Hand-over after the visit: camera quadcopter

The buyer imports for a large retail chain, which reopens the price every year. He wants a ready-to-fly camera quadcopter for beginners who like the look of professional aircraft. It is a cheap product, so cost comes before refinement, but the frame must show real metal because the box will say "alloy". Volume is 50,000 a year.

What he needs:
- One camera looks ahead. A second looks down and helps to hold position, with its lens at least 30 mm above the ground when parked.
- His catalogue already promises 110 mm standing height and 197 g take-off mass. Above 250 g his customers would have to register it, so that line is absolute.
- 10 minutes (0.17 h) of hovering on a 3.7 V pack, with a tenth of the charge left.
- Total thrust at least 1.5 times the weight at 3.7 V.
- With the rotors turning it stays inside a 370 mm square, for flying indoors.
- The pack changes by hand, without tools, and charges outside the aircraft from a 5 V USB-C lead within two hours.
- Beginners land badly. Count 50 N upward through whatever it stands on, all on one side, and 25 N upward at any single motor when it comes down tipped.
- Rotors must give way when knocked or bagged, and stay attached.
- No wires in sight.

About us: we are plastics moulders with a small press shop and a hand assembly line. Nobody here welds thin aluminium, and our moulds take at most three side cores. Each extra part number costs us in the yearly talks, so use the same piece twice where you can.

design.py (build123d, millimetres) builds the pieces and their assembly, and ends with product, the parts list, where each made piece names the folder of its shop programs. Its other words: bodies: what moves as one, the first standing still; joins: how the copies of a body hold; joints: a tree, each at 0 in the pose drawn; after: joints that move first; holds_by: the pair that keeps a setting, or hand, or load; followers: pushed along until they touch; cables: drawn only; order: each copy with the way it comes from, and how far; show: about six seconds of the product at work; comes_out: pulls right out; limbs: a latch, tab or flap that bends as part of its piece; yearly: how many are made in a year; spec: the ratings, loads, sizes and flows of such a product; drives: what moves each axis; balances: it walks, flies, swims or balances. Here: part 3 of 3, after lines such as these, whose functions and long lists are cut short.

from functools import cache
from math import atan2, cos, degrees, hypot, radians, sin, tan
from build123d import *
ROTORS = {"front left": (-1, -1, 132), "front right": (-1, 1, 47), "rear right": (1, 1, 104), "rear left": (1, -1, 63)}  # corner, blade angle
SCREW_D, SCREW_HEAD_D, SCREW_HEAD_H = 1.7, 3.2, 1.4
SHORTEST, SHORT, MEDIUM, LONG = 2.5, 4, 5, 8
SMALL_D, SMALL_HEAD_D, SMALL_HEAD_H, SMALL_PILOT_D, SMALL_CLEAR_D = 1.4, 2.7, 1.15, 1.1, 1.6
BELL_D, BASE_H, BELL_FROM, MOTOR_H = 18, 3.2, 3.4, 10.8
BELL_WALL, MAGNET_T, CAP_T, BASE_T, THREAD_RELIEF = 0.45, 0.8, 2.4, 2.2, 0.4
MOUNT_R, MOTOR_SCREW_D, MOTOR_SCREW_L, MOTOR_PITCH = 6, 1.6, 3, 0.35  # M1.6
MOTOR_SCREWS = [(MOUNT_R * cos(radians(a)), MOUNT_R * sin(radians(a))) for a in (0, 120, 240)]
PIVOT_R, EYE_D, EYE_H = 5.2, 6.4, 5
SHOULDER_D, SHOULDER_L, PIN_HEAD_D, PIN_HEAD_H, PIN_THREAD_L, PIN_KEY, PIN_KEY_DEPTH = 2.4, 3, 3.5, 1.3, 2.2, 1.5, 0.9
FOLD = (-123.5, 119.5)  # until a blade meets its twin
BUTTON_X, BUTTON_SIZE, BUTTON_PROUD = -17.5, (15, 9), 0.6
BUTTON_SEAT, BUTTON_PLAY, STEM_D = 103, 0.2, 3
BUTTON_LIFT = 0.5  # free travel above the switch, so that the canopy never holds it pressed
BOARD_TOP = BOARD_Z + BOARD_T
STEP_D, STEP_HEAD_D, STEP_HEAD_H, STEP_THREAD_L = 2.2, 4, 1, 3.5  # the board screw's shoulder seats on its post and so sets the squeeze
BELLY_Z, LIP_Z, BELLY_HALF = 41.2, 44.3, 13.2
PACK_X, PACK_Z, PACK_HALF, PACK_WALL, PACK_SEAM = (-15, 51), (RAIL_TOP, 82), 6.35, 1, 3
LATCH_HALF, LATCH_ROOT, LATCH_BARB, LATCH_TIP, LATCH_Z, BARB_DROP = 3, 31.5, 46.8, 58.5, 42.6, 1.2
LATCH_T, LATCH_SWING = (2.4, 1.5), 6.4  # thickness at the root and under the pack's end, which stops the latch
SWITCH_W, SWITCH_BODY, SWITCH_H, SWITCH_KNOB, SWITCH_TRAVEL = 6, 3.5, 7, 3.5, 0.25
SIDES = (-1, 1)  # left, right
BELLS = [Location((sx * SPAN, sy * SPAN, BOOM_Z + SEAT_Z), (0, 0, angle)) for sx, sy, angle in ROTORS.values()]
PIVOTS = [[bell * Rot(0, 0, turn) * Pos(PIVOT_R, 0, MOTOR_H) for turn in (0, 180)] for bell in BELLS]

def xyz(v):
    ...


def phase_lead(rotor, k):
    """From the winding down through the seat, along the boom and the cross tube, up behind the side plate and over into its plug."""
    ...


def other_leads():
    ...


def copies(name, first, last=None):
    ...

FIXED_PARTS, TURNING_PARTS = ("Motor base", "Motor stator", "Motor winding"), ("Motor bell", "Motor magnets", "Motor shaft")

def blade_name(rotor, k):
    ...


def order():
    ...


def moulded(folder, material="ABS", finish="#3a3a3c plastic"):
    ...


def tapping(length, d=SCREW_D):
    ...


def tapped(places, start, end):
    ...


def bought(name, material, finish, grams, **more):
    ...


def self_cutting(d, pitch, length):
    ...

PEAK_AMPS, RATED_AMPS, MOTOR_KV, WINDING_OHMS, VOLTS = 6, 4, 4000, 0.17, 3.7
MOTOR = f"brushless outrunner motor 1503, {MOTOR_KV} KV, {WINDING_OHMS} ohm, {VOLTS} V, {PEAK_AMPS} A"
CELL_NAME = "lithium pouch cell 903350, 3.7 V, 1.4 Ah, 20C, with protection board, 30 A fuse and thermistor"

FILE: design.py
CHARGER_MODULE = "USB-C buck charger module for one lithium cell, 5 V 1 A, 90% efficient, with charge lamp and thermistor input"
SWITCH = "tactile switch 6 x 6 x 7, surface mount, 3.5 N"
VIDEO_MODULE = "Wi-Fi video module for two cameras, 3.7 V 1 W"
CAMERA = "camera module 8 x 8 on a ribbon, 90 degree lens"
BLACK_ANODISED = "#323234 anodised aluminium"
RATED_TORQUE, PEAK_TORQUE = (round(amps * 9.55 / MOTOR_KV, 4) for amps in (RATED_AMPS, PEAK_AMPS))
PACK = ["Battery case-1", "Battery lid-1", "Cell-1", "Cell protection-1", "Cell fuse-1", "Battery socket-1", "Charger board-1", "Charger socket-1", "Foam tape-1"]
TUBE_BONDS = [*[[f"Boom-{i + 1}", other, "glue"] for i, (_, sy, _) in enumerate(ROTORS.values()) for other in (f"Motor housing-{i + 1}", f"Tee-{SIDES.index(sy) + 1}")],
              *[[f"Cross tube-{n}", f"{other}-{n}", "glue"] for n in (1, 2) for other in ("Tee", "Arm socket")]]
BLADES = [(i, name, k, f"{name} blade {k + 1}") for i, name in enumerate(ROTORS) for k in (0, 1)]
SPIN = {f"{name} rotor": (1 if i % 2 else -1) for i, name in enumerate(ROTORS)}  # clockwise is negative

product = {
    "name": "Alloy quadcopter camera drone",
    "yearly": 50000,
    "balances": True,
    "pieces": {
        "Chassis": moulded("chassis", finish="#161617 plastic"),
        "Canopy": moulded("canopy"),
        "Lamp lens": moulded("lamp_lens", "PC", "white plastic"),
        "Power button": moulded("power_button"),
        "Side guard left": moulded("side_guard_left"),
        "Side guard right": moulded("side_guard_right"),
        "Belly cover": moulded("belly_cover"),
        "Nose housing": moulded("nose_housing"),
        "Skid frame": moulded("skid_frame", "PA6-GF30"),
        "Side plate": {"folder": "side_plate", "material": "aluminium 5052-H32", "finish": BLACK_ANODISED},
        "Arm socket": moulded("arm_socket", "PA6-GF30"),
        "Cross tube": {"folder": "boom", "material": "aluminium 6063-T6", "finish": BLACK_ANODISED},
        "Tee": moulded("tee"),
        "Boom": {"folder": "boom", "material": "aluminium 6063-T6", "finish": BLACK_ANODISED},
        "Motor housing": moulded("motor_housing"),
        "Leg": moulded("leg"),
        "Blade A": moulded("blade_a", "PA6", "#4a4a4c plastic"),
        "Blade B": moulded("blade_b", "PA6", "#4a4a4c plastic"),
        # The blade screws and the motor screws carry a dry patch of thread locker, which is not drawn
        "Blade screw": {"folder": "blade_screw", "material": "cold-heading steel C10C", "finish": "blackened steel",
                        "threads": [{"male": True, "d": MOTOR_SCREW_D, "pitch": MOTOR_PITCH, "from": [0, 0, -MOTOR_PITCH], "to": [0, 0, -PIN_THREAD_L]}]},
        "Battery case": moulded("battery_case", finish="#161617 plastic"),
        "Battery lid": moulded("battery_lid", finish="#161617 plastic"),
        "Main board": {"folder": "main_board", "material": "FR4", "finish": "black"},
        "Foam tape": {"folder": "foam_tape", "material": "foam", "finish": "grey foam"},
        "Barometer pad": {"folder": "barometer_pad", "material": "foam", "finish": "black foam"},
        "Motor base": bought(MOTOR, "aluminium 6061-T6", BLACK_ANODISED, 1.4, threads=tapped(MOTOR_SCREWS, 0, BASE_T)),
        "Motor stator": bought(MOTOR, "electrical steel M270-35A", "steel", 1.4),
        "Motor winding": bought(MOTOR, "copper", "copper", 1.2),
        "Motor bearing": bought(MOTOR, "bearing steel 100Cr6", "steel", 0.2),
        "Motor bell": bought(MOTOR, "aluminium and steel", "aluminium", 2.2, threads=tapped([(-PIVOT_R, 0), (PIVOT_R, 0)], MOTOR_H - THREAD_RELIEF, MOTOR_H - CAP_T)),
        "Motor magnets": bought(MOTOR, "neodymium", "nickel", 0.9),
        "Motor shaft": bought(MOTOR, "stainless steel 420", "steel", 0.3),
        "Cell": bought(CELL_NAME, "cell in aluminium foil", "aluminium", 31),
        "Cell protection": bought(CELL_NAME, "polyimide tape over a board", "yellow", 1),
        "Cell fuse": bought(CELL_NAME, "ceramic", "white plastic", 0.3),
        "Charger board": bought(CHARGER_MODULE, "FR4", "black", 0.3),
        "Charger socket": bought(CHARGER_MODULE, "stainless steel 304", "steel", 0.5),
        "Battery socket": bought("keyed battery socket, 2 poles, 30 A", "brass in nylon", "black plastic", 0.7),
        "Battery plug": bought("keyed battery plug with flanges, 2 poles, 30 A", "brass in nylon", "black plastic", 0.8),
        "Motor socket": bought("keyed socket, 6 poles at 2.0, top entry, 6 A", "pa6", "white plastic", 0.4),
        "Motor plug": bought("keyed crimp plug, 6 poles at 2.0, 6 A", "pa6", "white plastic", 0.4),
        "Grommet": bought("silicone grommet for a 3 hole in a 1.2 board", "silicone", "grey rubber", 0.02),
        "Switch body": bought(SWITCH, "pa6", "black plastic", 0.25),
        "Switch knob": bought(SWITCH, "pom", "grey plastic", 0.05),
        "Link socket": bought("JST SH socket, 4 poles, side entry", "pa6", "white plastic", 0.1),
        "Link plug": bought("JST SH plug, 4 poles", "pa6", "white plastic", 0.05),
        "Video board": bought(VIDEO_MODULE, "FR4", "black", 1.6),
        "Video shield": bought(VIDEO_MODULE, "tinned steel", "steel", 0.6),
        "Video socket": bought(VIDEO_MODULE, "pa6", "white plastic", 0.1),
        "Video sink": bought("heat sink 14 x 14 x 6 with thermal tape", "aluminium 6063-T6", BLACK_ANODISED, 1.4),
        "Camera": bought(CAMERA, "PC", "black plastic", 0.7),
        "Camera lens": bought(CAMERA, "glass", "clear", 0.03),
        "Motor screw": {"bought": f"ISO7045 M{MOTOR_SCREW_D}x{MOTOR_SCREW_L}", "finish": "blackened steel"},
        "Board screw": bought("thread-forming shoulder screw 1.4 x 3.5, shoulder 2.2 x 2.2", "steel", "blackened steel", 0.18, threads=self_cutting(SMALL_D, 0.45, STEP_THREAD_L)),
        # Its flat end holds the boom against its shoulder while the bond cures
        "Tube screw": bought("thread-forming screw 1.7 x 2.5, flat end", "steel", "blackened steel", 0.11, threads=self_cutting(SCREW_D, 0.5, SHORTEST)),
        **{f"{name} screw": tapping(MEDIUM, SMALL_D) for name in ("Belly", "Leg")},
        **{f"{name} screw": tapping(MEDIUM) for name in ("Keel", "Socket", "Guard", "Nose", "Tail")},
        "Skid screw": tapping(LONG, SMALL_D),
        "Plate screw": tapping(SHORT),
    },
    "bodies": {
        "frame": ["Chassis-1"],
        **{f"{name} rotor": [f"{part}-{i + 1}" for part in TURNING_PARTS] + copies("Blade screw", 2 * i + 1, 2 * i + 2) for i, name in enumerate(ROTORS)},
        **{blade: [blade_name(i, k)] for i, _, k, blade in BLADES},
        "button": ["Power button-1"],
        "knob": ["Switch knob-1"],
        "battery": PACK,
    },
    "joins": [
        ["Lamp lens-1", "Canopy-1", "glue"], ["Camera-1", "Nose housing-1", "glue"], ["Camera-2", "Belly cover-1", "glue"],
        ["Camera lens-1", "Camera-1", "glue"], ["Camera lens-2", "Camera-2", "glue"],
        *TUBE_BONDS,  # two-part epoxy
        ["Video board-1", "Belly cover-1", "glue"], ["Video sink-1", "Video shield-1", "glue"], ["Battery plug-1", "Chassis-1", "glue"],
        ["Foam tape-1", "Battery case-1", "glue"], ["Foam tape-1", "Cell-1", "glue"],
        ["Battery lid-1", "Battery case-1", "snap"], ["Charger socket-1", "Charger board-1", "solder"], ["Cell fuse-1", "Cell protection-1", "solder"],
        ["Barometer pad-1", "Main board-1", "glue"],  # open-cell foam that lies over the sensor and sticks by its rim only
        *[[name, "Main board-1", "solder"] for name in ("Switch body-1", "Link socket-1", *copies("Motor socket", 1, 2))],
        # Friction locks that part by hand
        ["Link plug-1", "Link socket-1", "press"], ["Link plug-2", "Video socket-1", "press"], *[[f"Motor plug-{n}", f"Motor socket-{n}", "press"] for n in (1, 2)],
    ],
    "joints": [
        *[{"name": f"{name} rotor", "type": "hinge", "on": "frame", "moves": f"{name} rotor", "at": xyz(BELLS[i].position), "axis": [0, 0, 1]} for i, name in enumerate(ROTORS)],
        # Spin holds a blade open; at rest it stays wherever it is left, since its pivot is upright
        *[{"name": blade, "type": "hinge", "on": f"{name} rotor", "moves": blade, "at": xyz(PIVOTS[i][k].position), "axis": [0, 0, -1 if i % 2 else 1], "range": list(FOLD), "holds_by": "load"} for i, name, k, blade in BLADES],
        {"name": "button", "type": "slide", "on": "frame", "moves": "button", "at": [BUTTON_X, 0, BUTTON_SEAT], "axis": [0, 0, -1], "range": [-BUTTON_LIFT, SWITCH_TRAVEL], "holds_by": ["Switch knob-1", "Switch body-1"]},
        {"name": "switch", "type": "slide", "on": "frame", "moves": "knob", "at": [BUTTON_X, 0, BOARD_TOP + SWITCH_H], "axis": [0, 0, -1], "range": [0, SWITCH_TRAVEL]},
        {"name": "battery", "type": "slide", "on": "frame", "moves": "battery", "at": [PACK_X[1], 0, sum(PACK_Z) / 2], "axis": [1, 0, 0], "range": [0, 66], "comes_out": True,
         "after": {"latch": LATCH_SWING}, "holds_by": ["Battery case-1", "Belly cover-1"]},
    ],
    "limbs": [{"name": "latch", "of": "Battery case-1", "box": [[LATCH_ROOT + 3, -LATCH_HALF - 0.5, BELLY_Z - 0.5], [LATCH_TIP + 0.5, LATCH_HALF + 0.5, PACK_Z[0] - 0.5]],
               "at": [LATCH_ROOT + 3, 0, LATCH_Z + LATCH_T[0] / 2], "axis": [0, -1, 0], "range": [0, LATCH_SWING]}],
    "followers": [{"joint": "switch", "between": ["Switch knob-1", "Power button-1"], "toward": -1}],
    # Rated: what the motor bears for good. Peak: at the bridges' current limit. Speed: without blades.
    # Winding, leads, transistors and shunt are 0.24 ohm, the pack 0.025. A rotor hovers with 0.58 N at 6,500 rpm and 2.8 A.
    # At full throttle it gives 1.0 N (8,600 rpm, 4.5 A) at 3.7 V and 1.2 N (9,500 rpm, 5.4 A) on a full cell: 1.7 to 2 times the take-off weight.
    "drives": [{"joint": f"{name} rotor", "by": [f"Motor stator-{i + 1}", f"Motor magnets-{i + 1}"], "rated": RATED_TORQUE, "peak": PEAK_TORQUE, "speed": MOTOR_KV * VOLTS * 6} for i, name in enumerate(ROTORS)],
    # Supply: one 3.7 V cell (4.2 V full, 28 A) -> 30 A fuse -> protection board -> keyed plug -> two 16 AWG silicone leads -> VBAT planes of the main board.
    # It gives 7.5 A in hover, 18 to 22 A at full throttle and 24 A at most. Out of the aircraft, the pack's USB-C module charges it at 1 A and watches its thermistor.
    # VBAT feeds the four bridges (each limited to 6 A by its shunt, and to 4 A after 3 seconds by its processor), their four processors, the three tail lamps and, through a transistor switch and the four-wire link, the video module (0.3 A).
    # 3.0 V from the board's regulator (0.1 A) feeds the flight processor, inertial sensor, barometer and receiver.
    # Each motor: its own bridge, three 22 AWG FEP leads (in a shrink sleeve at the boom's edge, not drawn) through housing, boom, tee, cross tube, socket and side plate to its side's keyed plug. No brake; the idle phase stands for an encoder.
    # Nose camera and downward camera: one ribbon each to the video module. Receiver and video module: one wire aerial each.
    # The power button is wired to each bridge's own processor as well as to the flight processor. It, the radio's stop command and a lost throttle signal turn the bridges off.
    # Switched off, lamps and video module have no power and the chips sleep.
    "cables": [phase_lead(rotor, k) for rotor in range(4) for k in range(3)] + other_leads(),
    "order": order(),  # each side's crimped leads are pushed into their plug once they are through the side plate
    "show": [
        {"move": {blade: 100 for *_, blade in BLADES}, "seconds": 0.8},
        {"move": {"button": SWITCH_TRAVEL}, "seconds": 0.3},
        {"light": True, "seconds": 0.3},
        {"move": {"button": 0}, "seconds": 0.2},
        {"move": {**{blade: 0 for *_, blade in BLADES}, **{joint: 360 * way for joint, way in SPIN.items()}}, "seconds": 1.4},
        {"move": {joint: 3600 * way for joint, way in SPIN.items()}, "seconds": 3, "steady": True},
    ],
    "spec": {"grams": 197, "size": [None, None, 110], "volts": VOLTS, "run_hours": 0.17},  # the footprint depends on where the blades stand
}
